We need a steering servo for our small radio-controlled cars, 1/14 to 1/18 scale, to fit on the line and to sell as a spare. Plan on 200,000 a year. I'd like it to cost us no more than 2.50 dollars complete. It belongs in the 17 g class; 20 g with its lead is the ceiling.

The car's receiver already has the motor bridge and the position loop. It gives the motor up to 6 V in either direction, 0.6 A at most, and wants an absolute position voltage from its 3.3 V reference. That's two wires plus three, on a five-way JST ZH plug at 1.5 mm pitch. At 6 V I want 0.18 N m at stall, 60 degrees in 0.12 s without load, and 0.45 kg held at the link for as long as the driver likes. The linkage can load the link hole sideways with 14 N. The car steers 45 degrees each way, but the servo should turn 90 each way and come up against something solid there. The cars run in the dry, with some dust, so it needn't be waterproof.

The chassis is fixed. Its two fixings are 34.6 mm apart on the servo's centre line, and each needs a 4.3 mm hole that opens outward through a 2.4 mm slot. Between them is an opening 30 mm long and 16 wide, with 22 mm of depth below the mounting face and a gap at one end for the lead. Above the mounting face there's 23 mm, and the whole thing can be 45 mm long. The output has to take our other arms too, so use the 20-tooth, 3.9 mm spline. The steering link's ball stud wants a 1.9 mm hole, 13.8 mm from the output axis.

The designer's answer:

**Torque and speed leave a narrow band for the ratio**

A small brushed motor of the N20 size (12 x 10 x 15 mm, 6 g) gives 1.6 mN m at stall and 14,000 rpm at 6 V, for 0.5 A. That suits the 0.6 A bridge, except on a sudden reversal, and takes a third of the mass budget.

- Torque: with 75% efficiency over the train, the ratio must be at least 180 / (1.6 x 0.75) = 150.
- Speed: 60° in 0.12 s is 83 rpm, so the ratio may be at most 14,000 / 83 = 168.

I choose 152:1. Stall torque is then 1.6 x 152.2 x 0.75 = 183 N mm. The load case for the structure is 14 N x 13.8 mm = 193 N mm, slightly more.

**Fitting 152:1 into a case 13.5 mm wide**

The hollow for the wheels is 11.65 mm across, so no wheel can exceed about 11.2 mm. That and the length decide the layout.

| Choice | Taken | Alternative, and why it loses |
|---|---|---|
| Number of meshes | Four, 2.6 to 4.8 each | Three need 5.3 each; a 26-tooth output wheel would want a pinion of 5 teeth |
| Shafts | Three gears on two fixed pins | One shaft per gear puts 6.5 + 6.75 + 6.75 + 7.2 = 27.2 mm between motor and output; the case is 25.9 inside |
| Motor | Upright, under the gears | Lying down, it needs a right-angle mesh and saves height that nobody asks for |
| Position sensor | Potentiometer on the output axis | Geared beside it, it adds backlash to the reading |
| Loaded gears | Die-cast zinc | Acetal yields at stall; cut steel works against the price |
| Output bearing | Bronze bush | A ball bearing costs more, and load and speed don't need it |

The motor drives the first gear on the middle pin. That drives the second gear on the far pin, which drives the third gear, back on the middle pin. The third gear drives the output. The far pin stands 0.25 mm from the motor's axis, so it can't reach down to the deck. A hood over the motor pinion carries it.

**Where plastic teeth stop being enough**

The last mesh carries 183 / 5.2 = 35 N at stall. Over 2.5 mm of face at module 0.4 that is 35 MPa before the tooth's form counts, and I estimate 100 MPa at the root. The mesh before it is similar: 14.4 N on 1.3 mm at module 0.3. Acetal yields at about 65 MPa, zinc at 220 or more. So the second, third and output gears are zinc, cast to size with no machining.

The first gear's pinion sees 4.7 N on 1.1 mm at module 0.25, which is 17 MPa before form and about 33 at the root. Acetal's yield covers that; its fatigue when warm is to be tested. The motor pinion carries 1.6 / 1.125 = 1.4 N and is PA6.

All pinions are shifted by +0.35 module. Contact ratios run from 1.27 to 1.6 and stay over 1 with centres 0.15 mm too wide.

**The output: two bearings, a sensor and a stop on one shaft**

The link hole is about 9 mm above the middle of the bush, so the lower bearing must be far down. The output gear has a stem 7.8 mm long, which runs in a tower on the deck. The bearing centres are 8.1 mm apart. The link puts 14 x 17.3 / 8.1 = 30 N on the bush, and the teeth add at most 25 N. That gives 55 / (4 x 2) = 7 MPa at 92 rpm or less, easy for greased bronze.

The potentiometer's slit, flatted shaft springs into the stem's end. The socket squeezes it only within its last 0.4 mm, by 0.03, so there is no play in the reading and little side load on the sensor.

A nub on the wheel meets two ribs in the top cover at 90° each way. The potentiometer turns 270°, so its own ends are never reached. At stall the stop face sees 183 / 4.6 = 40 N on 1.8 x 0.95 mm, or 23 MPa.

**Pieces and how they are made**

At 200,000 a year every made piece pays for a mould or die. The price aim asks for simple two-plate tools and no second machining.

| Piece | Material | Process | What that asks of the shape |
|---|---|---|---|
| Top cover | ABS | Injection moulding | One core forms gear room, bush seat and pin sockets |
| Middle case | ABS | Injection moulding | Cored from both ends; windows in the deck form the sensor's barbs |
| Bottom cover | ABS | Injection moulding | Draft 0.5° |
| Arm | PA6-GF30 | Injection moulding | Gate at the root; flows meet beyond the link hole |
| Output gear | Zinc | Die casting, tumbled | Parted at the wheel's upper face; stem and spline taper away from it |
| Second, third gear | Zinc | Die casting, tumbled | Teeth and bore in one die half, to run true |
| First gear | Acetal | Injection moulding | The same |
| Motor pinion | PA6 | Injection moulding | Central sprue, cut off to open the bore |
| Grommet | TPU | Moulded onto the ribbon | Parted in the ribbon's plane |

Bought: motor, potentiometer, 100 nF capacitor, two hardened 1.2 mm pins, the 4 x 5 x 2 bush, four 1.4 x 22 case screws, an M2 x 6 arm screw, ribbon, plug and contacts.

The running fits are 0.04 to 0.05 mm, so tools must be sized on trial shots: shaft centres within 0.03, bores within 0.015, stack heights within 0.05.

**Five wires out of the end**

Two cores go to the motor's tabs and three to the potentiometer's lugs, all below the deck and away from the gears. The grommet is squeezed from 2.5 to 2.1 mm in its notch, and its flange sits behind the wall to take a pull.

**Assembly and service**

1. Press on the motor pinion, solder the capacitor, and push the motor in from below.
2. Slide in the first gear and press in both pins. Add the second, third and output gears with grease.
3. Press the bush into the top cover and lower it. A 3 mm lip guides it before it meets the pins.
4. Turn the output to mid-travel and snap in the centred potentiometer.
5. Solder the lead, fit the bottom cover and drive four screws from below.
6. Push on the arm and drive its screw.

The arm changes with one screw. The rest is replaced as a unit, since the lead is soldered.

**Check against the brief**

| Target | Verdict |
|---|---|
| 0.18 N m at stall, 6 V | Not shown: 0.183 leaves under 2% on a guessed efficiency; if a test falls short, the motor must be stronger |
| 60° in 0.12 s | Not shown: 0.11 s leaves out the train's drag and the run-up; both to be worked out, then timed |
| 0.45 kg held at the link | Not shown: a third of stall, 61 / 13.8 = 4.4 N, leaves nothing spare; motor heating and creep of the plastic gears to be tested |
| 14 N at the link | Not shown: bush 7 MPa, zinc teeth under half of yield but over its fatigue strength, about 57 MPa, so their life has to be worked out; pins, their sockets and ears to be tested |
| 90° each way, solid stop | Met at stall only: 90°, with 23 MPa on the stop at stall, where ABS yields at about 40; a run into it at full speed to be tested |
| 0.6 A at most | Met at stall, 0.5 A. Missed on a sudden reversal at full speed: almost 12 V across 6 / 0.5 = 12 ohm draws nearly 1 A. Before release, the receiver must be made to short the motor to a stop before it reverses it, which delays each reversal a little; the surge is then to be tested. The model still lacks this braking before a reversal |
| Absolute position, five-way plug | Met: 2.2 of the 3.3 V over 180°; ZHR-5, 1.5 mm pitch |
| Opening 30 x 16, depth 22 | Met: 28.2 x 13.7, and 19.6 to the screw heads |
| 23 above the face, 45 long | Met: 20.4 and 40.4 |
| Fixings, spline, link hole | Met: 4.3 mm holes 34.6 apart, 2.4 slots; 20 teeth, 3.9 mm; 1.9 at 13.8. The spline tapers to 3.7, so the other arms are to be tried on it |
| 17 g class, 20 g at most | Not shown: estimated 18 to 20 g with lead; to be weighed, and lightened if over |
| Dry use, some dust | No seals; dust to be tested |
| 2.50 dollars | Not costed, so quotes are needed before release; cast gears, the plain bush and two-plate tools serve it |

Still open:

- Nothing in the train slips, so a knock of over twice stall bends teeth. The buyer must say whether the linkage has a servo saver; if not, it needs one.
- A finger pushing the arm with 30 N against its stop puts 53 MPa on the ABS and dents it. The stop's face must grow.
- The last mesh beds in at stall, so the receiver must cut a long one; the buyer has yet to confirm it.
- I expect about 1.8° of free play at the arm, which the buyer is to judge.
- If the tools miss their tolerances, some output stems will bind in the tower; the 0.05 mm fit must then be widened.

design.py (build123d, millimetres) builds the pieces and their assembly, and ends with product, the parts list, where each made piece names the folder of its shop programs. Its other words: bodies: what moves as one, the first standing still; joins: how the copies of a body hold; joints: a tree, each at 0 in the pose drawn; stops: copies that meet at the end of a range; couples: gears, screws, belts and cables; cables: drawn only; order: each copy with the way it comes from, and how far; show: about six seconds of the product at work; stands: false if it is held, hung or bolted down; mounted: what a wall, door or bench holds; part_of: the larger machine; yearly: how many are made in a year; spec: the ratings, loads, sizes and flows of such a product; drives: what moves each axis; tools: tool points with their payload. Part 1 of 2:

FILE: design.py
"""Five-wire RC steering servo, 17 g class. x runs from the cable end to the low end; the screw heads stand on z = 0."""

import math

from build123d import *


# Case
CASE_L, CASE_W, CASE_R = 28, 13.5, 0.8  # at the upper seam
BASE, LOWER_SEAM, UPPER_SEAM, LOW_END, SHOULDER, TOP = 0.1, 6.6, 19.6, 25.1, 27.1, 30
WALL = 1.05
DRAFT, STEEP_DRAFT = 0.5, 10  # on walls, and on low details
EDGE_R = 0.2
ROOT_R = 0.3  # inside corners
LIP_H, GUIDE_LIP_H, LIP_GAP, LIP_BREAK = 1.2, 3, 0.1, 10  # lips locate the top cover
TONGUE_L, TONGUE_H = 1.5, 0.6  # tongues locate the bottom cover
SPREAD = (UPPER_SEAM - LOWER_SEAM) * math.tan(math.radians(DRAFT))  # the case is so much fuller at the lower seam

# Fits. The tools are sized on trial shots: shaft centres hold 0.03, bores and seats 0.015, the heights in the gear stacks 0.05
PIN_FIT, JOURNAL_FIT, STEM_FIT = 0.04, 0.04, 0.05  # running clearances on the diameter
PIN_PRESS, BUSH_PRESS, KEY_PRESS = 0.02, 0.04, 0.03  # interferences on the diameter
RIB_ROOM, CRUSH, CRUSH_RIB_R = 0.12, 0.2, 0.2  # a ribbed seat is so much wider, and its ribs so much closer, than the part; they carry no tooth load
END_PLAY, PASSING = 0.3, 0.5  # over each stack of gears, and where a gear that lifts closes the gap
FIXED_GAP = 0.25  # under a wheel, which can only lift away
BACKING_GAP = 0.2  # between the bottom cover and the motor or potentiometer
SHAFT_PLAY = 0.02  # inside the bought units
LEAD_IN, BREAK = 0.3, 0.15  # chamfers: at a mouth, and on the end that enters it

# Shafts, all upright on the long centre line
OUTPUT_X, MIDDLE_X, FAR_X = -7, 0.2, 6.95

# Top cover
TOP_CHAMFER, DOME_R, DOME_BLEND = 0.65, 4.1, 0.3
PIP_D, PIP_H, PIP_BLEND = 2.7, 0.7, 0.4
COLLAR_D, COLLAR_H, COLLAR_BLEND = 9, 0.4, 0.3
COLLAR_BORE_D = 4.4
PANEL_X0, PANEL_X1, PANEL_W, PANEL_R = 4.6, 12.2, 11.8, 0.3
PANEL_SLANT, PANEL_FLARE = 0.8, 0.2  # run of its end and of its sides
PANEL_RIM, LABEL_DEPTH = 0.5, 0.4
DIMPLE_D, DIMPLE_FLOOR_D, DIMPLE_DEPTH, DIMPLE_PIP_D, DIMPLE_PIP_H = 2, 1, 0.4, 0.6, 0.15
EAR_SPAN, EAR_T, EAR_R = 40.4, 1.7, 1
EAR_PITCH, EAR_HOLE_D, EAR_SLOT = 34.6, 4.3, 2.4
ROOF = SHOULDER - LABEL_DEPTH - WALL
SOCKET_BOSS_D = 3
WHEEL_ROOM_D = 11.65
RIB, THIN_WALL = 1.1, 0.95

# Bottom cover
TRAY_R, TRAY_EDGE_R = 1, 0.3
RELIEF_R, RELIEF_DEPTH, RELIEF_DRAFT = 1.4, 0.8, 5
MOTOR_PAD_PITCH, MOTOR_PAD_L, POT_PROP_SPAN = 8, 3, 7.4
PAD_PIP_D, PAD_PIP_TIP_D, PAD_CRUSH = 0.9, 0.3, 0.1

# Screws
SCREW_PITCH_X, SCREW_PITCH_Y = 24.6, 10
CASE_SCREW_D, CASE_SCREW_L = 1.4, 22
CASE_HEAD_D, CASE_HEAD_H = 2.5, BASE + RELIEF_DEPTH
CASE_CLEAR_D, CASE_PILOT_D, PILOT_SKIN, POST_R = 1.6, 1.15, 1.4, 1.75
PINS_MEET = (LOWER_SEAM + UPPER_SEAM) / 2  # the narrowest place of the screw holes
ARM_SCREW_D, ARM_SCREW_L = 2, 6
ARM_HEAD_D, ARM_HEAD_H, ARM_SCREW_TURN = 4.1, 1.15, 35
ARM_CLEAR_D, ARM_PILOT_D, ARM_PILOT_DEPTH = 2.2, 1.85, 5

# Arm
ARM_ANGLE = 4
HUB_Z, HUB_D, HUB_H, NECK_D, NECK_H = 31.2, 8.2, 5, 6, 0.5
BLADE_T, BLADE_ROOT_D, BLADE_TIP_W, BLADE_EDGE_R = 2, 8.8, 4.4, 0.3
ARM_REACH, BOSS_D, BOSS_H, BOSS_DROP, LINK_HOLE_D = 13.8, 5, 3.8, 0.4, 1.9
WELL_D, WELL_DEPTH = 6.2, 0.6
SPLINE_TEETH, SPLINE_D, SPLINE_ROOT_D, SPLINE_L, SPLINE_DRAFT = 20, 3.9, 3.5, 5, 1  # the 20T spline of micro servos
SPLINE_GAP, SPLINE_PRESS = 0.03, 0.03  # on the diameter: the arm's socket is loose at its mouth and tight at its floor
SPLINE_Z = HUB_Z - NECK_H

# Gear train, 152 : 1. Each mesh is (module, teeth of the pinion, teeth of the wheel, the wheel's addendum in modules, backlash)
MESH_1, MESH_2 = (0.25, 9, 43, 0.9, 0.05), (0.25, 12, 42, 0.9, 0.05)
MESH_3, MESH_4 = (0.3, 10, 35, 0.9, 0.04), (0.4, 10, 26, 0.6, 0.03)  # contact ratios 1.27 to 1.6; all stay over 1 with the centres 0.15 too wide
PRESSURE_ANGLE = 20
PINION_SHIFT, ROOT_CLEARANCE, PINION_FILLET, WHEEL_FILLET = 0.35, 0.25, 0.45, 0.65  # in modules
UNDERCUT = 0.04  # in modules; at the foot of a pinion, it clears the tips of the wheel
TOOTH_BEVEL = 0.2  # on the ends that slide into mesh
PIN_D, LONG_PIN_L, SHORT_PIN_L, PIN_PLAY = 1.2, 12, 5.3, 0.15
GEAR_BORE_D = PIN_D + PIN_FIT
MOTOR_X = MIDDLE_X + MESH_1[0] * (MESH_1[1] + MESH_1[2]) / 2
DECK_UNDER = 17.4
PINION_Z, PINION_H = 18.2, 1.5
WHEEL_1_H, WHEEL_2_H, WHEEL_3_H, WHEEL_4_H = 0.8, 1.1, 1.3, 2.5
BELL_BORE_D, BELL_WALL, PIN_POST_TOP = 4.2, 0.8, 20
DISH_D, DISH_WEB = 4.2, 0.6
HOOD_D, HOOD_OPEN, HOOD_TOP = 6, 0.6, 21.8
LONG_PIN_Z, SHORT_PIN_Z = 17.85, 20.4
DECK_TOP = DECK_UNDER + THIN_WALL
GEAR_1_Z = DECK_TOP + FIXED_GAP
HOOD_CEILING = GEAR_1_Z + WHEEL_1_H + PASSING
GEAR_2_Z = HOOD_TOP + DISH_WEB - WHEEL_2_H
GEAR_3_Z = HOOD_TOP + DISH_WEB + PASSING
OUTPUT_Z = GEAR_3_Z + WHEEL_3_H + PASSING
GEAR_2_TOP, WHEEL_4_TOP = OUTPUT_Z - END_PLAY, OUTPUT_Z + WHEEL_4_H
DISH_DEPTH = HOOD_TOP - GEAR_2_Z

# Output bearings and stops
BUSH_BORE, BUSH_D, BUSH_L = 4, 5, 2
JOURNAL_D = BUSH_BORE - JOURNAL_FIT
THRUST_D, OUTPUT_PLAY, STOP_GAP = 4.6, 0.25, 0.4
STEM_D, STEM_Z = 2.9, 16.9
TOWER_D, TOWER_HALF_ANGLE = 5.5, 115
TRAVEL, NUB_HALF_ANGLE, NUB_R0, NUB_R1 = 90, 20, 3.7, 5.5  # travel to each side of centre
STOP_T = 1.4
STOP_Z, NUB_TOP = WHEEL_4_TOP + STOP_GAP, TOP - WALL - STOP_GAP
BUSH_Z = STOP_Z + LEAD_IN

# Motor, N20 size
MOTOR_D, MOTOR_FLATS, MOTOR_L, MOTOR_EDGE_R, MOTOR_GAP = 12, 10, 15, 0.5, 0.03
MOTOR_BOSS_D, MOTOR_BOSS_H, MOTOR_TAIL_D, MOTOR_TAIL_H, MOTOR_SHAFT_D = 4, 0.7, 3, 0.6, 1
MOTOR_SHAFT_FLAT, MOTOR_SEAT_BREAK = 0.75, 0.1
TAB_X, TAB_Y, TAB_W, TAB_T, TAB_H = -2, 3.2, 1.8, 0.2, 1
RIB_OFFSET, PARTITION_H = 1.6, 6
CAP_X, CAP_Z, CAP_D, CAP_T, CAP_LEAD_D, CAP_PITCH = -0.8, 4.8, 4, 1.8, 0.4, 5

# Potentiometer
POT_Z, POT_L, POT_W, POT_H, POT_R, POT_GAP = 15.6, 7.6, 9.6, 5.5, 2, 0.12
POT_BUSH_D, POT_BUSH_H, POT_BOSS_D = 4, 1, 6.8
POT_SHAFT_D, POT_SHAFT_L, POT_SHAFT_SUNK, POT_FLAT, POT_FLAT_L = 1.4, 3.6, 4.5, 1.1, 2.5
POT_SLIT, POT_END_GAP = 0.3, 0.5
POT_GRIP, POT_SOCKET_DRAFT = BREAK + OUTPUT_PLAY, 2  # the output gear holds so much of the shaft's end, and still grips when it lifts
LUG_X, LUG_PITCH, LUG_W, LUG_T, LUG_H, LUG_RUN = 1, 2.5, 1, 0.3, 1.3, 4
HOOK_W, HOOK_T, BARB, BARB_H, BARB_RAMP = 3, 1.1, 0.35, 1.4, 35
WINDOW_L, WINDOW_W = 1, 3.4

# Ribbon
CORE_D = 0.9
CORE_COLOURS = ("black", "#c0281e", "white", "#e8a820", "#6b3a2c")
RIBBON_W = len(CORE_COLOURS) * CORE_D
GROMMET_WALL, GROMMET_FLANGE_L, GROMMET_SQUEEZE = 0.8, 1.5, 0.4
GROMMET_W, GROMMET_H = RIBBON_W + 2 * GROMMET_WALL, CORE_D + 2 * GROMMET_WALL
NOTCH_W, NOTCH_H = GROMMET_W, GROMMET_H - GROMMET_SQUEEZE
RIBBON_Z = LOWER_SEAM - NOTCH_H / 2
RED_CROSSING = ((-7.2, -0.2, 3.8), (-1, -0.45, 0.55))  # it dives under the sensor's three cores
COIL_SPINE = [(-21, -3, 10.6), (-23, -7, 10.7), (-23, -11, 10.5), (-26.5, -19, 9), (-27.5, -21.5, 10), (-27.2, -25.5, 11.5)]  # Bezier points
COIL_R0, COIL_R1, COIL_EIGHTHS = 2.9, 2.7, 33  # radius of the first and last turn; length in eighths of a turn
LEAD_TO_COIL = [((-19.6, -0.3, 5.9), (-1, -0.3, 0.35), 22)]  # point, heading, twist
LEAD_TO_PLUG = [((-24, -25.3, 15.8), (1, 0, 0.28), -3), ((-19, -25, 16.9), (1, 0.1, 0.2), 0)]

# Plug: JST ZH, five ways
PLUG_PITCH, PLUG_W, PLUG_L, PLUG_T = 1.5, 7.6, 4.9, 2.7
FLANGE_W, FLANGE_L, FLANGE_T, KEY_SPAN, KEY_L, KEY_T = 9, 0.7, 2.9, 8.8, 1, 1.1
CAVITY_W, CAVITY_T, CAVITY_L, PIN_HOLE, PIN_HOLE_Z = 1.1, 1.7, 4.3, 0.6, -0.4
LANCE_X, LANCE_L, LANCE_W, LANCE_H = 1.9, 2, 0.8, 0.35
CONTACT_X, CONTACT_GAP = 0.7, 0.03
PLUG_PLACE = Location((-12.7, -24, 17.3), (-17, 13, 0))

BELOW = (Align.CENTER, Align.CENTER, Align.MAX)
ABOVE = (Align.CENTER, Align.CENTER, Align.MIN)


def level(z):
    return Plane.XY.offset(z)


def lean(height, draft=DRAFT):
    """How far a drafted wall moves over that height."""
    return height * math.tan(math.radians(draft))


def extrude_drafted(amount, angle=DRAFT, blend=0, mode=Mode.ADD):
    """Extrudes the last level sketch up or down, so that it narrows on its way; blend rounds the far end."""
    prism = extrude(amount=amount, dir=(0, 0, 1), mode=Mode.PRIVATE)
    start = prism.faces().sort_by(Axis.Z)[0 if amount > 0 else -1].center()
    neutral = Plane(start, z_dir=(0, 0, amount))
    solids = [s.draft(s.faces().filter_by(lambda f: abs(f.normal_at().Z) < 0.01), neutral, angle) for s in prism.solids()]
    if blend:
        solids = [s.fillet(blend, flat_edges(s, start.Z + amount)) for s in solids]
    return add(solids, mode=mode)


def polar(radius, degrees):
    return radius * math.cos(math.radians(degrees)), radius * math.sin(math.radians(degrees))


def screw_places():
    return GridLocations(SCREW_PITCH_X, SCREW_PITCH_Y, 2, 2)


def outline(inset, radius=CASE_R):
    """The case's outline at the upper seam, moved inward by inset."""
    with BuildSketch() as plan:
        RectangleRounded(CASE_L - 2 * inset, CASE_W - 2 * inset, radius)
    return plan.sketch


def corners(radius):
    """The four corners of the case, each rounded about its screw."""
    reach = 2
    with BuildSketch() as plan:
        with GridLocations(SCREW_PITCH_X + 2 * reach, SCREW_PITCH_Y + 2 * reach, 2, 2):
            RectangleRounded(2 * (radius + reach), 2 * (radius + reach), radius)
    return plan.sketch


def room(inset=WALL, post=POST_R):
    """The room inside the walls, between the four screw posts."""
    with BuildSketch() as plan:
        add(outline(inset))
        add(corners(post), mode=Mode.SUBTRACT)
    return plan.sketch


def motor_section(gap=0):
    with BuildSketch() as plan:
        Circle(MOTOR_D / 2 + gap)
        Rectangle(2 * MOTOR_D, MOTOR_FLATS + 2 * gap, mode=Mode.INTERSECT)
    return plan.sketch


def flatted(diameter, across_flat):
    """A shaft's section with a flat toward +x."""
    with BuildSketch() as plan:
        Circle(diameter / 2)
        with Locations((across_flat - diameter / 2, 0)):
            Rectangle(diameter, 2 * diameter, align=(Align.MIN, Align.CENTER), mode=Mode.SUBTRACT)
    return plan.sketch


def ribbed(diameter):
    """A seat that clears a round part, and centres it on three half-round crush ribs."""
    with BuildSketch() as plan:
        Circle((diameter + RIB_ROOM) / 2)
        with PolarLocations((diameter - CRUSH) / 2 + CRUSH_RIB_R, 3):
            Circle(CRUSH_RIB_R, mode=Mode.SUBTRACT)
    return plan.sketch


def cut_lead_in(x, z, diameter, way, size=LEAD_IN, slope=45):
    """Countersinks the mouth of a bore, which runs up (way = 1) or down (-1) from z."""
    mouth = diameter / 2 + size
    with BuildPart(Plane((x, 0, z), z_dir=(0, 0, way))) as sink:
        Cone(mouth, 0, lean(mouth, slope), align=ABOVE)
    add(sink.part, mode=Mode.SUBTRACT)


def bevel_teeth(teeth, z, way):
    """Chamfers the ends of the teeth that run up (way = 1) or down (-1) from z."""
    tip = max(math.hypot(point.X, point.Y) for point in teeth.vertices())
    with BuildSketch(Plane.XZ) as corner:
        Polygon((tip - TOOTH_BEVEL, z), (tip + TOOTH_BEVEL, z), (tip + TOOTH_BEVEL, z + 2 * way * TOOTH_BEVEL), align=None)
    revolve(corner.sketch, Axis.Z, mode=Mode.SUBTRACT)


def sector(inner, outer, half_angle, middle=0):
    first, last = middle - half_angle, middle + half_angle
    with BuildSketch() as plan:
        with BuildLine():
            ThreePointArc(polar(outer, first), polar(outer, middle), polar(outer, last))
            Line(polar(outer, last), polar(inner, last))
            ThreePointArc(polar(inner, last), polar(inner, middle), polar(inner, first))
            Line(polar(inner, first), polar(outer, first))
        make_face()
    return plan.sketch


def serration(gap=0):
    """The output spline."""
    step = 360 / SPLINE_TEETH
    tooth = ((SPLINE_ROOT_D, -0.4), (SPLINE_D, -0.12), (SPLINE_D, 0.12), (SPLINE_ROOT_D, 0.4))
    with BuildSketch() as plan:
        Polygon(*[polar(d / 2 + gap, (k + part) * step) for k in range(SPLINE_TEETH) for d, part in tooth], align=None)
    return plan.sketch


def involute_gear(module, teeth, shift, addendum, mate_addendum, root_fillet, backlash=0, undercut=0, first_tooth=0):
    """Involute spur teeth with full round roots; the first tooth points at that angle."""
    pressure = math.radians(PRESSURE_ANGLE)
    pitch = module * teeth / 2
    base = pitch * math.cos(pressure)
    tip, root = pitch + module * addendum, pitch - module * (mate_addendum + ROOT_CLEARANCE)
    foot = root + module * root_fillet
    start = max(base, foot)
    thickness = math.pi / 2 + 2 * shift * math.tan(pressure) - backlash / module

    def half_angle(radius):
        roll = math.acos(base / radius)
        return math.degrees(thickness / teeth + math.tan(pressure) - pressure - math.tan(roll) + roll)

    radii = [start + share * (tip - start) for share in (0, 0.1, 0.33, 0.65, 1)]
    step, root_half = 360 / teeth, half_angle(start) - math.degrees(undercut * module / foot)
    edges = []
    for k in range(teeth):
        middle = first_tooth + k * step
        rising = [polar(radius, middle - half_angle(radius)) for radius in radii]
        falling = [polar(radius, middle + half_angle(radius)) for radius in reversed(radii)]
        gap = [polar(foot, middle + root_half), polar(root, middle + step / 2), polar(foot, middle + step - root_half)]
        crest = [rising[-1], polar(tip, middle), falling[0]]
        edges += [Edge.make_three_point_arc(*points) for points in (rising[:3], rising[2:], crest, falling[:3], falling[2:], gap)]
        if start > foot:
            edges += [Edge.make_line(polar(foot, middle - root_half), rising[0]), Edge.make_line(falling[-1], gap[0])]
    return Face(Wire(edges))


def pinion(mesh):
    """A tooth points along +x. It keeps its full thickness, so that its tips stay blunt."""
    module, teeth, _, wheel_addendum, _ = mesh
    return involute_gear(module, teeth, PINION_SHIFT, 1 + PINION_SHIFT, wheel_addendum, PINION_FILLET, undercut=UNDERCUT)


def wheel(mesh):
    """A gap points along +x. The backlash comes off its teeth."""
    module, _, teeth, addendum, backlash = mesh
    return involute_gear(module, teeth, -PINION_SHIFT, addendum, 1 + PINION_SHIFT, WHEEL_FILLET, backlash, first_tooth=180 / teeth)


def ratio(*meshes):
    """Turns of the first pinion for one turn of the last wheel."""
    return math.prod(-wheel_teeth / pinion_teeth for _, pinion_teeth, wheel_teeth, *_ in meshes)


def flat_edges(part, z):
    return part.edges().filter_by(Plane.XY).filter_by_position(Axis.Z, z - 0.001, z + 0.001)


def rim(part, x, z, diameter, y=0):
    """The round edge of that diameter about (x, y, z)."""
    rounds = part.edges().filter_by(GeomType.CIRCLE)
    return [e for e in rounds if abs(2 * e.radius - diameter) < 0.02 and (e.arc_center - Vector(x, y, z)).length < 0.01]


def make_top_cover():
    label_floor = SHOULDER - LABEL_DEPTH
    with BuildPart() as cover:
        # Low part, whose shoulders fall toward the end
        with BuildSketch(level(UPPER_SEAM)):
            add(outline(0))
        extrude_drafted(SHOULDER - UPPER_SEAM)
        with BuildSketch(Plane.XZ) as slope:
            Polygon((PANEL_X0, SHOULDER), (CASE_L / 2, LOW_END), (CASE_L / 2, TOP), (PANEL_X0, TOP), align=None)
        extrude(amount=CASE_W, both=True, mode=Mode.SUBTRACT)
        shoulders = cover.faces().filter_by(lambda face: face.normal_at().Z > 0.9)
        crease = shoulders.edges().filter_by_position(Axis.X, PANEL_X0 - 0.01, PANEL_X0 + 0.01)
        fillet([edge for edge in shoulders.edges() if edge not in crease], EDGE_R)

        # Level panel between the shoulders, with its label recess and dimple
        with BuildSketch(level(LOW_END)):
            with Locations((PANEL_X0, 0)):
                RectangleRounded(PANEL_X1 + PANEL_SLANT - PANEL_X0, PANEL_W + 2 * PANEL_FLARE, PANEL_R, align=(Align.MIN, Align.CENTER))
        with BuildSketch(level(SHOULDER)):
            with Locations((PANEL_X0 - PANEL_RIM, 0)):
                RectangleRounded(PANEL_X1 - PANEL_X0 + PANEL_RIM, PANEL_W, PANEL_R, align=(Align.MIN, Align.CENTER))
        panel = loft(ruled=True, mode=Mode.PRIVATE)
        add(panel.fillet(EDGE_R, flat_edges(panel, SHOULDER)))
        with BuildSketch(level(SHOULDER)):
            with Locations((PANEL_X0, 0)):
                RectangleRounded(PANEL_X1 - PANEL_X0 - PANEL_RIM, PANEL_W - 2 * PANEL_RIM, PANEL_R, align=(Align.MIN, Align.CENTER))
        extrude_drafted(-LABEL_DEPTH, STEEP_DRAFT, mode=Mode.SUBTRACT)
        with Locations((FAR_X, 0, label_floor)):
            Cone(DIMPLE_FLOOR_D / 2, DIMPLE_D / 2, DIMPLE_DEPTH, align=BELOW, mode=Mode.SUBTRACT)
        with Locations((FAR_X, 0, label_floor - DIMPLE_DEPTH)):
            Cone(DIMPLE_PIP_D / 2, DIMPLE_PIP_D / 2 - DIMPLE_PIP_H, DIMPLE_PIP_H, align=ABOVE)

        # Tall end and dome, under one chamfer
        with BuildSketch(level(UPPER_SEAM)) as tall:
            with Locations((-CASE_L / 2, 0)):
                RectangleRounded(CASE_L / 2 + MIDDLE_X + lean(TOP - UPPER_SEAM), CASE_W, CASE_R, align=(Align.MIN, Align.CENTER))
            with Locations((MIDDLE_X, 0)):
                Circle(DOME_R + lean(TOP - UPPER_SEAM))
            fillet(tall.vertices().filter_by(lambda v: v.X > MIDDLE_X and 1 < abs(v.Y) < DOME_R + 0.5), DOME_BLEND)
        extrude_drafted(TOP - UPPER_SEAM)
        chamfer(flat_edges(cover, TOP), TOP_CHAMFER)
        with BuildSketch(Plane.XZ):
            with Locations((MIDDLE_X + DOME_R + EDGE_R, SHOULDER + EDGE_R)):
                Rectangle(2 * EDGE_R, 2 * EDGE_R, align=Align.MAX)
                Circle(EDGE_R, mode=Mode.SUBTRACT)
        revolve(axis=Axis((MIDDLE_X, 0, 0), (0, 0, 1)))

        # Pip over the middle pin, and collar round the output
        for x, diameter, height, blend in ((MIDDLE_X, PIP_D, PIP_H, PIP_BLEND), (OUTPUT_X, COLLAR_D, COLLAR_H, COLLAR_BLEND)):
            with BuildSketch(level(TOP)):
                with Locations((x, 0)):
                    Circle(diameter / 2)
            extrude_drafted(height, STEEP_DRAFT, blend)

        # Slotted ears
        with BuildSketch(level(UPPER_SEAM)):
            RectangleRounded(EAR_SPAN, CASE_W, EAR_R)
            with GridLocations(EAR_PITCH, 0, 2, 1):
                Circle(EAR_HOLE_D / 2, mode=Mode.SUBTRACT)
            with GridLocations(EAR_SPAN, 0, 2, 1):
                Rectangle(EAR_SPAN - EAR_PITCH, EAR_SLOT, mode=Mode.SUBTRACT)
        extrude_drafted(EAR_T, blend=EDGE_R)

        # Gear room
        with BuildSketch(level(UPPER_SEAM)):
            add(room())
        low_room = extrude_drafted(ROOF - UPPER_SEAM, mode=Mode.PRIVATE)
        under_slope = extrude(slope.sketch.moved(Location((0, 0, -WALL))), amount=CASE_W, both=True, mode=Mode.PRIVATE)
        add(low_room - under_slope, mode=Mode.SUBTRACT)
        with BuildSketch(level(UPPER_SEAM)):
            with Locations((MIDDLE_X, 0)):
                RectangleRounded(PANEL_X1 - 2 * WALL - MIDDLE_X, PANEL_W - 2 * WALL, WALL, align=(Align.MIN, Align.CENTER))
        extrude_drafted(ROOF - UPPER_SEAM, blend=ROOT_R, mode=Mode.SUBTRACT)
        with BuildSketch(level(UPPER_SEAM)):
            add(room())
            with Locations((MIDDLE_X - WALL, 0)):
                Rectangle(CASE_L, CASE_W, align=(Align.MIN, Align.CENTER), mode=Mode.SUBTRACT)
            with Locations((MIDDLE_X - WALL, 0)):
                SlotCenterToCenter(2 * WALL, 2 * (DOME_R - WALL + lean(TOP - UPPER_SEAM)))
        extrude_drafted(TOP - WALL - UPPER_SEAM, blend=ROOT_R, mode=Mode.SUBTRACT)

        # Walls and screw posts are hollowed round the wheels
        for x, top in ((OUTPUT_X, TOP - WALL), (MIDDLE_X, OUTPUT_Z), (FAR_X, GEAR_3_Z)):
            with Locations((x, 0, UPPER_SEAM)):
                Cone(WHEEL_ROOM_D / 2, WHEEL_ROOM_D / 2 - lean(top - UPPER_SEAM), top - UPPER_SEAM, align=ABOVE, mode=Mode.SUBTRACT)

        # Ring round the bush; the two ribs that tie it to the side walls are the travel stops
        stop_angle = 180 - TRAVEL - NUB_HALF_ANGLE
        with BuildSketch(level(STOP_Z)):
            with Locations((OUTPUT_X, 0)):
                Circle(BUSH_D / 2 + THIN_WALL)
                Rectangle(CASE_W / 2, STOP_T, rotation=stop_angle, align=(Align.MIN, Align.MAX))
                Rectangle(CASE_W / 2, STOP_T, rotation=-stop_angle, align=(Align.MIN, Align.MIN))
        extrude(amount=TOP - WALL - STOP_Z)

        # Plain seat that holds the whole length of the bush, and the output bore
        with Locations((OUTPUT_X, 0, STOP_Z)):
            Cylinder((BUSH_D - BUSH_PRESS) / 2, BUSH_Z + BUSH_L - STOP_Z, align=ABOVE, mode=Mode.SUBTRACT)
            Cylinder(COLLAR_BORE_D / 2, HUB_Z - STOP_Z, align=ABOVE, mode=Mode.SUBTRACT)
        cut_lead_in(OUTPUT_X, STOP_Z, BUSH_D - BUSH_PRESS, 1)

        # Plain upper sockets, a push fit on the gear pins; shallow lead-ins leave them their length
        for x, face, roof, end in ((MIDDLE_X, WHEEL_4_TOP, TOP - WALL, LONG_PIN_Z + LONG_PIN_L), (FAR_X, GEAR_2_TOP, ROOF, SHORT_PIN_Z + SHORT_PIN_L)):
            face += END_PLAY
            with Locations((x, 0, face)):
                Cone(SOCKET_BOSS_D / 2, SOCKET_BOSS_D / 2 + lean(roof - face, 5), roof - face, align=ABOVE)
                Cylinder(PIN_D / 2, end + PIN_PLAY - face, align=ABOVE, mode=Mode.SUBTRACT)
            cut_lead_in(x, face, PIN_D, 1, slope=30)

        # Pilot holes of the case screws, cored up to the roof
        for x, roof in ((-SCREW_PITCH_X / 2, TOP), (SCREW_PITCH_X / 2, LOW_END)):
            depth = roof - PILOT_SKIN - UPPER_SEAM
            with Locations((x, 0, UPPER_SEAM)), GridLocations(0, SCREW_PITCH_Y, 1, 2):
                Cone(CASE_PILOT_D / 2, CASE_PILOT_D / 2 - lean(depth), depth, align=ABOVE, mode=Mode.SUBTRACT)
                Cone(CASE_PILOT_D / 2 + LEAD_IN, 0, CASE_PILOT_D / 2 + LEAD_IN, align=ABOVE, mode=Mode.SUBTRACT)
    return cover.part


def hook_windows():
    """The openings in the deck through which the mould forms the barbs of the two hooks."""
    depth = DECK_TOP - POT_Z + POT_H + POT_GAP
    with BuildPart() as windows:
        with BuildSketch(level(DECK_TOP)):
            with Locations((OUTPUT_X, 0)), GridLocations(POT_L + 2 * (POT_GAP + lean(depth)) - WINDOW_L, 0, 2, 1):
                Rectangle(WINDOW_L, WINDOW_W)
        extrude_drafted(-depth)
    return windows.part


def motor_bore():
    """The plain seat of the motor's boss, which runs on as the room for the pinion."""
    radius, height = (MOTOR_BOSS_D - PIN_PRESS) / 2, HOOD_CEILING - DECK_TOP
    with BuildPart() as bore:
        with Locations((MOTOR_X, 0, DECK_TOP)):
            Cylinder(radius, DECK_TOP - DECK_UNDER, align=BELOW)
            Cone(radius, radius - lean(height, 3), height, align=ABOVE)
    return bore.part


def make_middle_case():
    depth = DECK_UNDER - LOWER_SEAM
    tongue_pitch = SCREW_PITCH_X - 2 * (POST_R + LIP_GAP) - TONGUE_L
    tongue_gap = MOTOR_FLATS + 2 * (LIP_GAP + lean(depth))
    tongue_t = (CASE_W - tongue_gap) / 2 + SPREAD - WALL - LIP_GAP
    with BuildPart() as case:
        # Sleeve
        with BuildSketch(level(LOWER_SEAM)):
            add(outline(-SPREAD, CASE_R + SPREAD))
        extrude_drafted(UPPER_SEAM - LOWER_SEAM)

        # Gear well above the deck, and a lip at each end; the tall one guides the top cover before it meets the pins
        with BuildSketch(level(DECK_TOP)):
            add(room())
            with Locations((MIDDLE_X, 0)):
                Circle(WHEEL_ROOM_D / 2)
        extrude(amount=UPPER_SEAM - DECK_TOP, mode=Mode.SUBTRACT)
        for way, lip_h in ((-1, GUIDE_LIP_H), (1, LIP_H)):
            for top, outer, inner in ((UPPER_SEAM, -LIP_GAP, RIB / 2), (UPPER_SEAM + lip_h, LIP_GAP, LIP_GAP + RIB)):
                with BuildSketch(level(DECK_TOP)):
                    add(room(WALL + outer, POST_R + outer))
                    add(room(WALL + inner, POST_R + inner), mode=Mode.SUBTRACT)
                    with Locations((MIDDLE_X + way * (LIP_BREAK + CASE_L) / 2, 0)):
                        Rectangle(CASE_L, CASE_W, mode=Mode.INTERSECT)
                extrude_drafted(top - DECK_TOP)
            chamfer(flat_edges(case, UPPER_SEAM + lip_h), LEAD_IN)

        # Room below the deck; the posts and a partition guide the motor's can, and crush ribs keep it and the potentiometer from turning
        with BuildSketch(level(LOWER_SEAM)):
            add(room(WALL - SPREAD))
            with Locations((MOTOR_X, 0)):
                add(motor_section(MOTOR_GAP + lean(depth)))
            for x, width in ((OUTPUT_X + RIB_OFFSET, POT_W), (MOTOR_X - RIB_OFFSET, MOTOR_FLATS)):
                with Locations((x, 0)), GridLocations(0, width - CRUSH + 2 * lean(depth) + 2 * RIB, 1, 2):
                    SlotOverall(2 * RIB, RIB, rotation=90, mode=Mode.SUBTRACT)
            with GridLocations(tongue_pitch + RIB, tongue_gap + WALL, 2, 2):
                Rectangle(TONGUE_L + RIB, WALL, mode=Mode.SUBTRACT)
        extrude_drafted(depth, mode=Mode.SUBTRACT)
        with BuildSketch(level(DECK_UNDER)):
            with Locations((MOTOR_X - MOTOR_D / 2 - MOTOR_GAP, 0)):
                Rectangle(RIB + 2 * lean(PARTITION_H), CASE_W - WALL, align=(Align.MAX, Align.CENTER))
        extrude_drafted(-PARTITION_H)

        # Four tongues that enter the bottom cover beside its posts
        with BuildSketch(level(LOWER_SEAM)):
            with GridLocations(tongue_pitch, tongue_gap + tongue_t, 2, 2):
                Rectangle(TONGUE_L, tongue_t)
        extrude(amount=-TONGUE_H)
        chamfer(flat_edges(case, LOWER_SEAM - TONGUE_H), BREAK)

        # Two hooks under the potentiometer, and the boss that seats it
        hook_l = HOOK_T + POT_GAP + BARB
        tip = POT_Z - POT_H - POT_GAP - BARB_H
        with BuildSketch(level(DECK_UNDER)):
            with Locations((OUTPUT_X, 0)), GridLocations(POT_L - 2 * BARB + hook_l, 0, 2, 1):
                Rectangle(hook_l + 2 * lean(DECK_UNDER - POT_Z + POT_H), HOOK_W)
        extrude_drafted(tip - DECK_UNDER)
        with BuildSketch(Plane.XZ):
            with Locations((OUTPUT_X, tip)):
                Trapezoid(POT_L + 2 * BARB, BARB_H, 90 - BARB_RAMP, align=(Align.CENTER, Align.MIN))
        extrude(amount=HOOK_W / 2, both=True, mode=Mode.SUBTRACT)
        with Locations((OUTPUT_X, 0, POT_Z)):
            Cone(POT_BOSS_D / 2, POT_BOSS_D / 2 + lean(DECK_UNDER - POT_Z), DECK_UNDER - POT_Z, align=ABOVE)
        add(hook_windows(), mode=Mode.SUBTRACT)
        with BuildSketch(level(POT_Z)):
            with Locations((OUTPUT_X, 0)):
                add(ribbed(POT_BUSH_D))
        extrude(amount=POT_BUSH_H + POT_GAP, mode=Mode.SUBTRACT)
        cut_lead_in(OUTPUT_X, POT_Z, POT_BUSH_D, 1)

        # Tower: lower bearing and thrust face of the output gear. It is a full ring in the deck, and open above where the wheels pass
        with BuildSketch(level(DECK_TOP)):
            with Locations((OUTPUT_X, 0)):
                add(sector(STEM_D / 4, TOWER_D / 2, TOWER_HALF_ANGLE, 180))
        extrude_drafted(OUTPUT_Z - DECK_TOP)
        with BuildSketch(level(DECK_TOP)):
            with Locations((OUTPUT_X, 0)):
                Rectangle(RIB, CASE_W - 2 * WALL - RIB)
        extrude_drafted(UPPER_SEAM + LIP_H - DECK_TOP)
        with Locations((OUTPUT_X, 0, OUTPUT_Z)):
            bore, length = (STEM_D + STEM_FIT) / 2, OUTPUT_Z - POT_Z
            Cone(bore - lean(length), bore, length, align=BELOW, mode=Mode.SUBTRACT)
        cut_lead_in(OUTPUT_X, OUTPUT_Z, STEM_D + STEM_FIT, -1)

        # Hood over the motor pinion, open toward the first gear; it carries the far pin and keeps the pinion on its shaft
        with BuildSketch(level(DECK_TOP)):
            with Locations((MOTOR_X, 0)):
                Circle(HOOD_D / 2)
            with Locations((MOTOR_X - HOOD_OPEN, 0)):
                Rectangle(HOOD_D, 2 * HOOD_D, align=(Align.MAX, Align.CENTER), mode=Mode.SUBTRACT)
        extrude_drafted(HOOD_CEILING + THIN_WALL - DECK_TOP)
        with Locations((FAR_X, 0, HOOD_CEILING)):
            Cone(SOCKET_BOSS_D / 2, SOCKET_BOSS_D / 2 - lean(HOOD_TOP - HOOD_CEILING, 2), HOOD_TOP - HOOD_CEILING, align=ABOVE)
        add(motor_bore(), mode=Mode.SUBTRACT)
        cut_lead_in(MOTOR_X, DECK_UNDER, MOTOR_BOSS_D - PIN_PRESS, 1, MOTOR_SEAT_BREAK)

        # Post under the first gear, and the plain sockets into which both pins are pressed
        with Locations((MIDDLE_X, 0, DECK_TOP)):
            Cone(SOCKET_BOSS_D / 2 + lean(PIN_POST_TOP - DECK_TOP, 2), SOCKET_BOSS_D / 2, PIN_POST_TOP - DECK_TOP, align=ABOVE)
        for x, floor, mouth in ((MIDDLE_X, LONG_PIN_Z, PIN_POST_TOP), (FAR_X, SHORT_PIN_Z, HOOD_TOP)):
            with Locations((x, 0, floor)):
                Cylinder((PIN_D - PIN_PRESS) / 2, mouth - floor, align=ABOVE, mode=Mode.SUBTRACT)
            cut_lead_in(x, mouth, PIN_D - PIN_PRESS, -1, slope=30)

        # Clearance holes of the case screws, drafted from both ends
        with Locations((0, 0, PINS_MEET)), screw_places():
            half = UPPER_SEAM - PINS_MEET
            Cone(CASE_CLEAR_D / 2, CASE_CLEAR_D / 2 + lean(half), half, align=ABOVE, mode=Mode.SUBTRACT)
            Cone(CASE_CLEAR_D / 2 + lean(half), CASE_CLEAR_D / 2, half, align=BELOW, mode=Mode.SUBTRACT)
    return case.part


def make_bottom_cover():
    """Drawn upside down: z = 0 is the lower seam, and z rises toward the underside."""
    height = LOWER_SEAM - BASE
    floor = height - WALL
    pad_end, prop_end = (LOWER_SEAM - end + BACKING_GAP for end in (DECK_UNDER - MOTOR_L, POT_Z - POT_H))
    with BuildPart() as cover:
        # Tray, with its corners relieved for the screw heads
        with BuildSketch():
            add(outline(-SPREAD, TRAY_R))
        extrude_drafted(height)
        with BuildSketch(level(height)):
            add(corners(RELIEF_R + lean(RELIEF_DEPTH, RELIEF_DRAFT)))
        extrude_drafted(-RELIEF_DEPTH, RELIEF_DRAFT, mode=Mode.SUBTRACT)
        fillet(flat_edges(cover, height), TRAY_EDGE_R)

        # Room for the motor's end and the wires; the floor steps up over the reliefs
        with BuildSketch():
            add(room(WALL - SPREAD))
        extrude_drafted(floor, blend=ROOT_R, mode=Mode.SUBTRACT)
        chamfer(cover.faces().sort_by(Axis.Z)[0].inner_wires().edges(), LEAD_IN)
        with BuildSketch():
            with Locations((MOTOR_X, 0)):
                add(motor_section(LIP_GAP))
        extrude_drafted(floor - RELIEF_DEPTH, mode=Mode.SUBTRACT)
        with BuildSketch(level(floor - RELIEF_DEPTH)):
            add(corners(RELIEF_R + RIB))
            add(outline(WALL / 2), mode=Mode.INTERSECT)
        extrude(amount=RELIEF_DEPTH)

        # Pads under the motor's end cap; the case screws crush their pips, which keep the motor pressed against the deck
        with BuildSketch(level(pad_end)):
            with Locations((MOTOR_X, 0)), GridLocations(MOTOR_PAD_PITCH, 0, 2, 1):
                Rectangle(RIB, MOTOR_PAD_L)
        extrude(amount=floor - pad_end)
        with Locations((MOTOR_X, 0, pad_end)), GridLocations(MOTOR_PAD_PITCH, 0, 2, 1):
            Cone(PAD_PIP_TIP_D / 2, PAD_PIP_D / 2, BACKING_GAP + PAD_CRUSH, align=BELOW)

        # Two props under the potentiometer back up its hooks in a crash
        for start, end, width in ((floor, 0, CASE_W - WALL), (0, prop_end, CASE_W - 2 * (WALL + LIP_GAP))):
            fuller = 2 * lean(start - prop_end)
            with BuildSketch(level(start)):
                with Locations((OUTPUT_X, 0)):
                    Rectangle(RIB + fuller, width)
                    Rectangle(2 * RIB, POT_PROP_SPAN - fuller, mode=Mode.SUBTRACT)
            extrude_drafted(end - start)

        # Notch that squeezes the grommet
        with Locations((-CASE_L / 2, 0)):
            Box(3 * WALL, NOTCH_W, NOTCH_H, align=ABOVE, mode=Mode.SUBTRACT)

        # Clearance holes of the case screws
        with screw_places():
            Cone(CASE_CLEAR_D / 2 + lean(height), CASE_CLEAR_D / 2, height, align=ABOVE, mode=Mode.SUBTRACT)
    return cover.part


def make_grommet():
    """Moulded onto the ribbon and flush with the case; its flange takes a pull on the lead. x = 0 is its outer face"""
    from_outside = (Align.MIN, Align.CENTER, Align.CENTER)
    with BuildPart() as grommet:
        Box(WALL, GROMMET_W, GROMMET_H, align=from_outside)
        with Locations((WALL, 0, 0)):
            Box(GROMMET_FLANGE_L, GROMMET_W, GROMMET_H + 2 * GROMMET_WALL, align=from_outside)
        fillet(grommet.faces().sort_by(Axis.X)[-1].edges().filter_by(Axis.Y), GROMMET_WALL)
        with BuildSketch(Plane.YZ):
            SlotOverall(RIBBON_W, CORE_D)
        extrude(amount=WALL + GROMMET_FLANGE_L, mode=Mode.SUBTRACT)
    return grommet.part


def make_arm():
    """z = 0 is the underside of the blade."""
    mouth = -HUB_H - NECK_H
    with BuildPart() as arm:
        # Tapering blade and link boss
        tangent = math.degrees(math.atan2(BLADE_TIP_W / 2, ARM_REACH) + math.acos(BLADE_ROOT_D / 2 / math.hypot(BLADE_TIP_W / 2, ARM_REACH)))
        with BuildSketch():
            with BuildLine():
                root = ThreePointArc(polar(BLADE_ROOT_D / 2, tangent), (-BLADE_ROOT_D / 2, 0), polar(BLADE_ROOT_D / 2, -tangent))
                Polyline(root @ 1, (ARM_REACH, -BLADE_TIP_W / 2), (ARM_REACH, BLADE_TIP_W / 2), root @ 0)
            make_face()
        extrude_drafted(BLADE_T, 2 * DRAFT)
        fillet(flat_edges(arm, BLADE_T).filter_by(lambda e: e.center().X < ARM_REACH - 1), BLADE_EDGE_R)
        with Locations((ARM_REACH, 0)):
            Cone(BOSS_D / 2, BOSS_D / 2 - lean(BOSS_H, 2 * DRAFT), BOSS_H, align=ABOVE)
            Cone(BOSS_D / 2 - lean(BOSS_DROP, 2 * STEEP_DRAFT), BOSS_D / 2, BOSS_DROP, align=BELOW)
        fillet(flat_edges(arm, BOSS_H), BLADE_EDGE_R)
        with Locations((ARM_REACH, 0, -BOSS_DROP)):
            Cylinder(LINK_HOLE_D / 2, BOSS_DROP + BOSS_H, align=ABOVE, mode=Mode.SUBTRACT)
        chamfer(rim(arm, ARM_REACH, BOSS_H, LINK_HOLE_D), EDGE_R)

        # Hub with its neck, and the well for the screw head
        Cone(HUB_D / 2 - lean(HUB_H), HUB_D / 2, HUB_H, align=BELOW)
        fillet(flat_edges(arm, -HUB_H), EDGE_R)
        with Locations((0, 0, -HUB_H)):
            Cone(NECK_D / 2 - lean(NECK_H, 2 * DRAFT), NECK_D / 2, NECK_H, align=BELOW)
        with Locations((0, 0, BLADE_T)):
            Cone(WELL_D / 2 - lean(WELL_DEPTH, STEEP_DRAFT), WELL_D / 2, WELL_DEPTH, align=BELOW, mode=Mode.SUBTRACT)

        # Splined socket, which grips over its inner half; the screw clamps its floor onto the shaft's end
        with BuildSketch(level(mouth)):
            add(serration(SPLINE_GAP / 2))
        with BuildSketch(level(mouth + SPLINE_L)):
            add(serration(-SPLINE_PRESS / 2 - lean(SPLINE_L, SPLINE_DRAFT)))
        loft(ruled=True, mode=Mode.SUBTRACT)
        cut_lead_in(0, mouth, SPLINE_D, 1)
        with Locations((0, 0, mouth)):
            Cylinder(ARM_CLEAR_D / 2, BLADE_T - mouth, align=ABOVE, mode=Mode.SUBTRACT)
    return arm.part


def make_output_gear():
    """Stem, wheel, journal and spline in one zinc casting. z = 0 is the wheel's underside, which rests on the tower"""
    thrust_face = BUSH_Z - OUTPUT_PLAY - OUTPUT_Z
    shoulder, end = SPLINE_Z - BREAK - OUTPUT_Z, SPLINE_Z + SPLINE_L - OUTPUT_Z
    stem_l, teeth = OUTPUT_Z - STEM_Z, wheel(MESH_4)
    with BuildPart() as gear:
        with BuildSketch():
            add(teeth)
        extrude(amount=WHEEL_4_H)
        bevel_teeth(teeth, 0, 1)

        # Stop nub, thrust collar under the bush, and journal
        with BuildSketch():
            add(sector(NUB_R0, NUB_R1, NUB_HALF_ANGLE, 180))
        extrude(amount=NUB_TOP - OUTPUT_Z)
        Cylinder(THRUST_D / 2, thrust_face, align=ABOVE)
        Cylinder(JOURNAL_D / 2, shoulder, align=ABOVE)

        # Spline, and the cored hole in which the arm screw forms its thread
        with BuildSketch(level(shoulder)):
            add(serration())
        with BuildSketch(level(end)):
            add(serration(-lean(SPLINE_L, SPLINE_DRAFT)))
        loft(ruled=True)
        with BuildSketch(Plane.XZ):
            with Locations((SPLINE_ROOT_D / 2 - BREAK, end)):
                Polygon((0, 0), (1, -1), (1, 0), align=None)
        revolve(axis=Axis.Z, mode=Mode.SUBTRACT)
        with Locations((0, 0, end)):
            Cone(ARM_PILOT_D / 2 - lean(ARM_PILOT_DEPTH), ARM_PILOT_D / 2, ARM_PILOT_DEPTH, align=BELOW, mode=Mode.SUBTRACT)
        cut_lead_in(0, end, ARM_PILOT_D, -1, BREAK)

        # Stem, which runs in the tower
        Cone(STEM_D / 2 - lean(stem_l), STEM_D / 2, stem_l, align=BELOW)
        fillet(rim(gear, 0, 0, STEM_D), EDGE_R)
        chamfer(flat_edges(gear, -stem_l), BREAK)

        # Socket that only turns the potentiometer's shaft: it squeezes the tips of the slit end and widens below them, so that the prongs can spring
        # Its sides and floor stay clear, and its lead-in follows the flat
        grip = POT_Z + POT_SHAFT_L - POT_GRIP - OUTPUT_Z
        with BuildSketch(level(grip)) as socket:
            Circle((POT_SHAFT_D + PIN_FIT) / 2)
            with Locations(((POT_FLAT - POT_SHAFT_D) / 2, 0)):
                Rectangle(POT_FLAT - KEY_PRESS, STEM_D, mode=Mode.INTERSECT)
        extrude_drafted(-stem_l - grip, -POT_SOCKET_DRAFT, mode=Mode.SUBTRACT)
        extrude(socket.sketch, amount=POT_GRIP + POT_END_GAP, mode=Mode.SUBTRACT)
        chamfer(gear.faces().sort_by(Axis.Z)[0].inner_wires().edges(), LEAD_IN)
    return gear.part


def make_third_gear():
    """Zinc, because it carries both of the heavily loaded meshes; it rides on the first gear's pinion"""
    height, teeth = WHEEL_4_TOP - GEAR_3_Z, pinion(MESH_4)
    with BuildPart() as gear:
        with BuildSketch():
            add(teeth)
        extrude(amount=height)
        bevel_teeth(teeth, height, -1)
        with BuildSketch():
            add(wheel(MESH_3))
        extrude(amount=WHEEL_3_H)
        Cylinder(GEAR_BORE_D / 2, height, align=ABOVE, mode=Mode.SUBTRACT)
        cut_lead_in(0, 0, GEAR_BORE_D, 1)
    return gear.part


def make_second_gear():
    """Zinc, and dished, so that its wheel hangs round the boss of the hood"""
    height, teeth = GEAR_2_TOP - GEAR_2_Z, pinion(MESH_3)
    with BuildPart() as gear:
        with BuildSketch():
            add(teeth)
        extrude(amount=height)
        bevel_teeth(teeth, height, -1)
        with BuildSketch():
            add(wheel(MESH_2))
        extrude(amount=WHEEL_2_H)
        with BuildSketch():
            Circle(DISH_D / 2)
        extrude_drafted(DISH_DEPTH, STEEP_DRAFT, 2 * EDGE_R, mode=Mode.SUBTRACT)
        Cylinder(GEAR_BORE_D / 2, height, align=ABOVE, mode=Mode.SUBTRACT)
        cut_lead_in(0, DISH_DEPTH, GEAR_BORE_D, 1)
    return gear.part


def make_first_gear():
    """Its bell-shaped hub rests on the deck's post, with room to slide the wheel under the hood; the pin enters from above"""
    height, bell_depth, teeth = GEAR_3_Z - GEAR_1_Z, PIN_POST_TOP - GEAR_1_Z, pinion(MESH_2)
    with BuildPart() as gear:
        with BuildSketch():
            add(teeth)
        extrude(amount=height)
        bevel_teeth(teeth, height, -1)
        with BuildSketch():
            add(wheel(MESH_1))
        extrude(amount=WHEEL_1_H)
        with BuildSketch():
            Circle(BELL_BORE_D / 2 + BELL_WALL)
        extrude_drafted(bell_depth + BELL_WALL, 2 * DRAFT, 2 * EDGE_R)
        with BuildSketch():
            Circle(BELL_BORE_D / 2)
        extrude_drafted(bell_depth, 2 * DRAFT, EDGE_R, mode=Mode.SUBTRACT)
        Cylinder(GEAR_BORE_D / 2, height, align=ABOVE, mode=Mode.SUBTRACT)
        cut_lead_in(0, height, GEAR_BORE_D, -1)
    return gear.part


def pinion_bore():
    """Equally tight all round the flatted end of the motor's shaft, so that the pinion runs true."""
    return flatted(MOTOR_SHAFT_D - KEY_PRESS, MOTOR_SHAFT_FLAT - KEY_PRESS)


def make_motor_pinion():
    """Keyed on the flat of the motor's shaft, and shut in between the flat's shoulder and the hood"""
    with BuildPart() as gear:
        with BuildSketch():
            add(pinion(MESH_1))
            add(pinion_bore(), mode=Mode.SUBTRACT)
        extrude(amount=PINION_H)
        chamfer(gear.faces().sort_by(Axis.Z)[0].inner_wires().edges(), BREAK)
    return gear.part


def make_motor():
    """Can and end cap with two solder tabs; z = 0 is the front face"""
    with BuildPart() as motor:
        with BuildSketch():
            add(motor_section())
        extrude(amount=-MOTOR_L)
        fillet(flat_edges(motor, 0), MOTOR_EDGE_R)
        Cylinder(MOTOR_BOSS_D / 2, MOTOR_BOSS_H, align=ABOVE)
        chamfer(flat_edges(motor, MOTOR_BOSS_H), BREAK)
        with Locations((0, 0, -MOTOR_L)):
            Cylinder(MOTOR_TAIL_D / 2, MOTOR_TAIL_H, align=BELOW)
            with Locations((TAB_X, TAB_Y), (TAB_X, -TAB_Y)):
                Box(TAB_T, TAB_W, TAB_H, align=BELOW)
            Cylinder(MOTOR_SHAFT_D / 2 + SHAFT_PLAY, 2 * MOTOR_L, align=ABOVE, mode=Mode.SUBTRACT)
    return motor.part


def make_motor_shaft():
    shoulder = PINION_Z - DECK_UNDER
    with BuildPart() as shaft:
        with BuildSketch(level(-MOTOR_L)):
            Circle(MOTOR_SHAFT_D / 2)
        extrude(amount=MOTOR_L + shoulder)
        with BuildSketch(level(shoulder)):
            add(flatted(MOTOR_SHAFT_D, MOTOR_SHAFT_FLAT))
        extrude(amount=PINION_H)
        chamfer(flat_edges(shaft, shoulder + PINION_H), BREAK)
    return shaft.part

def make_capacitor():
    """Ceramic disc whose legs are bent to the motor's tabs"""
    run = DECK_UNDER - MOTOR_L - TAB_H / 2 - CAP_Z
    reach = MOTOR_X + TAB_X - TAB_T / 2 - CAP_X
    with BuildPart() as capacitor:
        Cylinder(CAP_D / 2, CAP_T, rotation=(0, 90, 0))
        fillet(capacitor.edges().filter_by(GeomType.CIRCLE), CAP_T / 3)
        for side in (1, -1):
            with BuildLine() as leg:
                FilletPolyline((0, side * CAP_D / 8, -CAP_D / 8), (0, side * CAP_PITCH / 2, run), (reach, side * CAP_PITCH / 2, run), radius=0.6)
            with BuildSketch(Plane(leg.line @ 0, z_dir=leg.line % 0)):
                Circle(CAP_LEAD_D / 2)
            sweep(path=leg.line)
    return capacitor.part


def make_potentiometer():
    """Body, bush and three solder lugs; z = 0 is the mounting face"""
    with BuildPart() as body:
        with BuildSketch():
            RectangleRounded(POT_L, POT_W, POT_R)
        extrude(amount=-POT_H)
        chamfer(flat_edges(body, 0), LEAD_IN)
        Cylinder(POT_BUSH_D / 2, POT_BUSH_H, align=ABOVE)
        with Locations((LUG_X, 0, -POT_H)), GridLocations(0, LUG_PITCH, 1, 3):
            Box(LUG_T, LUG_W, LUG_H, align=BELOW)
        with Locations((0, 0, -POT_SHAFT_SUNK)):
            Cylinder(POT_SHAFT_D / 2 + SHAFT_PLAY, 2 * POT_H, align=ABOVE, mode=Mode.SUBTRACT)
    return body.part


def make_potentiometer_shaft():
    """Its flatted end is slit, so that it springs into its socket with a few newtons and has no play there"""
    shoulder = POT_SHAFT_L - POT_FLAT_L
    with BuildPart() as shaft:
        with BuildSketch(level(-POT_SHAFT_SUNK)):
            Circle(POT_SHAFT_D / 2)
        extrude(amount=POT_SHAFT_SUNK + shoulder)
        with BuildSketch(level(shoulder)):
            add(flatted(POT_SHAFT_D, POT_FLAT))
        extrude(amount=POT_FLAT_L)
        chamfer(flat_edges(shaft, POT_SHAFT_L), BREAK)
        with Locations(((POT_FLAT - POT_SHAFT_D) / 2, 0, shoulder)):
            Box(POT_SLIT, POT_SHAFT_D, POT_FLAT_L, align=ABOVE, mode=Mode.SUBTRACT)
    return shaft.part


def make_bush():
    with BuildPart() as bush:
        Cylinder(BUSH_D / 2, BUSH_L, align=ABOVE)
        Cylinder(BUSH_BORE / 2, BUSH_L, align=ABOVE, mode=Mode.SUBTRACT)
        chamfer(bush.edges().filter_by(GeomType.CIRCLE), 0.1)
    return bush.part


def dowel(length):
    with BuildPart() as pin:
        Cylinder(PIN_D / 2, length, align=ABOVE)
        chamfer(pin.edges().filter_by(GeomType.CIRCLE), BREAK)
    return pin.part


def make_long_pin():
    return dowel(LONG_PIN_L)


def make_short_pin():
    return dowel(SHORT_PIN_L)


def pan_screw(d, length, head_d, head_h):
    """Thread-forming screw; z = 0 is the underside of the head. The cross recess is two slots and a cone"""
    with BuildPart() as screw:
        with BuildSketch(Plane.XZ) as profile:
            with BuildLine():
                Polyline((0, head_h), (0, -length), (0.3 * d, -length), (d / 2, 0.4 * d - length), (d / 2, 0), (head_d / 2, 0), (head_d / 2, 0.75 * head_h))
                TangentArc((0, head_h), (head_d / 2, 0.75 * head_h), tangent=(1, 0))
            make_face()
            fillet(profile.vertices().group_by(Axis.X)[-1].sort_by(Axis.Y)[-1], 0.35 * head_h)
        revolve(axis=Axis.Z)
        for plane in (Plane.XZ, Plane.YZ):
            with BuildSketch(plane):
                Polygon((-0.38 * head_d, head_h), (-0.1 * head_d, 0.15 * head_h), (0.1 * head_d, 0.15 * head_h), (0.38 * head_d, head_h), align=None)
            extrude(amount=0.1 * head_d, both=True, mode=Mode.SUBTRACT)
        with Locations((0, 0, head_h)):
            Cone(0.08 * head_d, 0.22 * head_d, 0.8 * head_h, align=BELOW, mode=Mode.SUBTRACT)
    return screw.part


def make_case_screw():
    return pan_screw(CASE_SCREW_D, CASE_SCREW_L, CASE_HEAD_D, CASE_HEAD_H)


def make_arm_screw():
    return pan_screw(ARM_SCREW_D, ARM_SCREW_L, ARM_HEAD_D, ARM_HEAD_H)


def make_plug_housing():
    """JST ZHR-5; x runs from the wire end to the mating face."""
    from_rear = (Align.MIN, Align.CENTER, Align.CENTER)
    ways = len(CORE_COLOURS)
    with BuildPart() as plug:
        Box(PLUG_L, PLUG_W, PLUG_T, align=from_rear)
        with Locations((0, 0, (FLANGE_T - PLUG_T) / 2)):
            Box(FLANGE_L, FLANGE_W, FLANGE_T, align=from_rear)
        with Locations((PLUG_L - KEY_L, 0, (PLUG_T - KEY_T) / 2)):
            Box(KEY_L, KEY_SPAN, KEY_T, align=from_rear)
        chamfer(plug.faces().sort_by(Axis.X)[-1].edges(), BREAK)
        with GridLocations(0, PLUG_PITCH, 1, ways):
            Box(CAVITY_L, CAVITY_W, CAVITY_T, align=from_rear, mode=Mode.SUBTRACT)
            with Locations((LANCE_X, 0, PLUG_T / 2)):
                Box(LANCE_L, LANCE_W, PLUG_T / 2, align=from_rear, mode=Mode.SUBTRACT)
            with Locations((CAVITY_L, 0, PIN_HOLE_Z)):
                Box(PLUG_L, PIN_HOLE, PIN_HOLE, align=from_rear, mode=Mode.SUBTRACT)
        mouths = plug.faces().sort_by(Axis.X)[-1].inner_wires()
        chamfer(mouths.edges(), BREAK)
    return plug.part


def make_crimp_contact():
    """JST SZH: a crimp barrel, a socket for the header's pin and a lance"""
    from_rear = (Align.MIN, Align.CENTER, Align.CENTER)
    width, height = CAVITY_W - 2 * CONTACT_GAP, CAVITY_T - 2 * CONTACT_GAP
    with BuildPart() as contact:
        with BuildSketch(Plane.YZ.offset(CONTACT_X)):
            Circle(width / 2)
        extrude(amount=LANCE_X - CONTACT_X)
        with Locations((LANCE_X, 0, 0)):
            Box(CAVITY_L - LANCE_X, width, height, align=from_rear)
        with BuildSketch(Plane.XZ):
            with Locations((LANCE_X, height / 2)):
                Polygon((0, 0), (LANCE_L / 2, 0), (0, LANCE_H), align=None)
        extrude(amount=LANCE_W / 4, both=True)
        with Locations((LANCE_X + LANCE_H, 0, PIN_HOLE_Z)):
            Box(CAVITY_L, PIN_HOLE, PIN_HOLE, align=from_rear, mode=Mode.SUBTRACT)
    return contact.part


def coil(eighth):
    """A point on the middle core of the coiled ribbon, and the way out from the coil's spine."""
    share = eighth / COIL_EIGHTHS
    points = [Vector(p) for p in COIL_SPINE]
    while len(points) > 1:
        along = (points[1] - points[0]).normalized()
        points = [a + (b - a) * share for a, b in zip(points, points[1:])]
    side = Vector(0, 0, 1).cross(along).normalized()
    up_part, side_part = polar(1, 45 * eighth - 90)
    outward = along.cross(side) * up_part + side * side_part
    return points[0] + outward * (COIL_R0 + (COIL_R1 - COIL_R0) * share), outward


def core(place, inside):
    """One core of the ribbon, from its terminal to its contact. place: -2 to 2 across the ribbon."""
    def in_coil(eighth):
        middle, outward = coil(eighth)
        across = outward.cross(coil(eighth + 0.01)[0] - middle).normalized()
        return middle + across * place * CORE_D

    def in_lead(point, heading, twist):
        across = Vector(0, *polar(1, -twist)).project_to_plane(Plane((0, 0, 0), z_dir=heading)).normalized()
        return Vector(point) + across * place * CORE_D, heading

    route = [
        *inside,
        *[((x, place * CORE_D, RIBBON_Z), (-1, 0, 0)) for x in (WALL + GROMMET_FLANGE_L - CASE_L / 2, -CASE_L / 2 - CORE_D / 2)],
        *[in_lead(*station) for station in LEAD_TO_COIL],
        *[(in_coil(eighth), in_coil(eighth + 0.01) - in_coil(eighth - 0.01)) for eighth in range(COIL_EIGHTHS + 1)],
        *[in_lead(*station) for station in LEAD_TO_PLUG],
        *[((PLUG_PLACE * Pos(x, place * PLUG_PITCH, 0)).position, PLUG_PLACE.x_axis.direction) for x in (-CORE_D / 2, CONTACT_X)],
    ]
    through = [["case", list(Vector(point)), list(Vector(way).normalized())] for point, way in route]
    return {"d": CORE_D, "finish": f"{CORE_COLOURS[place + 2]} plastic", "through": through}


def from_motor(side):
    """From a motor tab, under the end cap and past the capacitor"""
    y, z = side * (TAB_Y + TAB_W / 4), (BASE + WALL + DECK_UNDER - MOTOR_L) / 2
    return [((x, y, z), (-1, 0, 0)) for x in (MOTOR_X + TAB_X - TAB_T / 2, CAP_X)]


def from_lug(place):
    """Down from a lug of the potentiometer"""
    x, z = OUTPUT_X + LUG_X, POT_Z - POT_H - LUG_H
    return [((x, place * LUG_PITCH, z), (0, 0, -1)), ((x - LUG_RUN, (place + 1) * CORE_D, RIBBON_Z), (-1, 0, 0))]
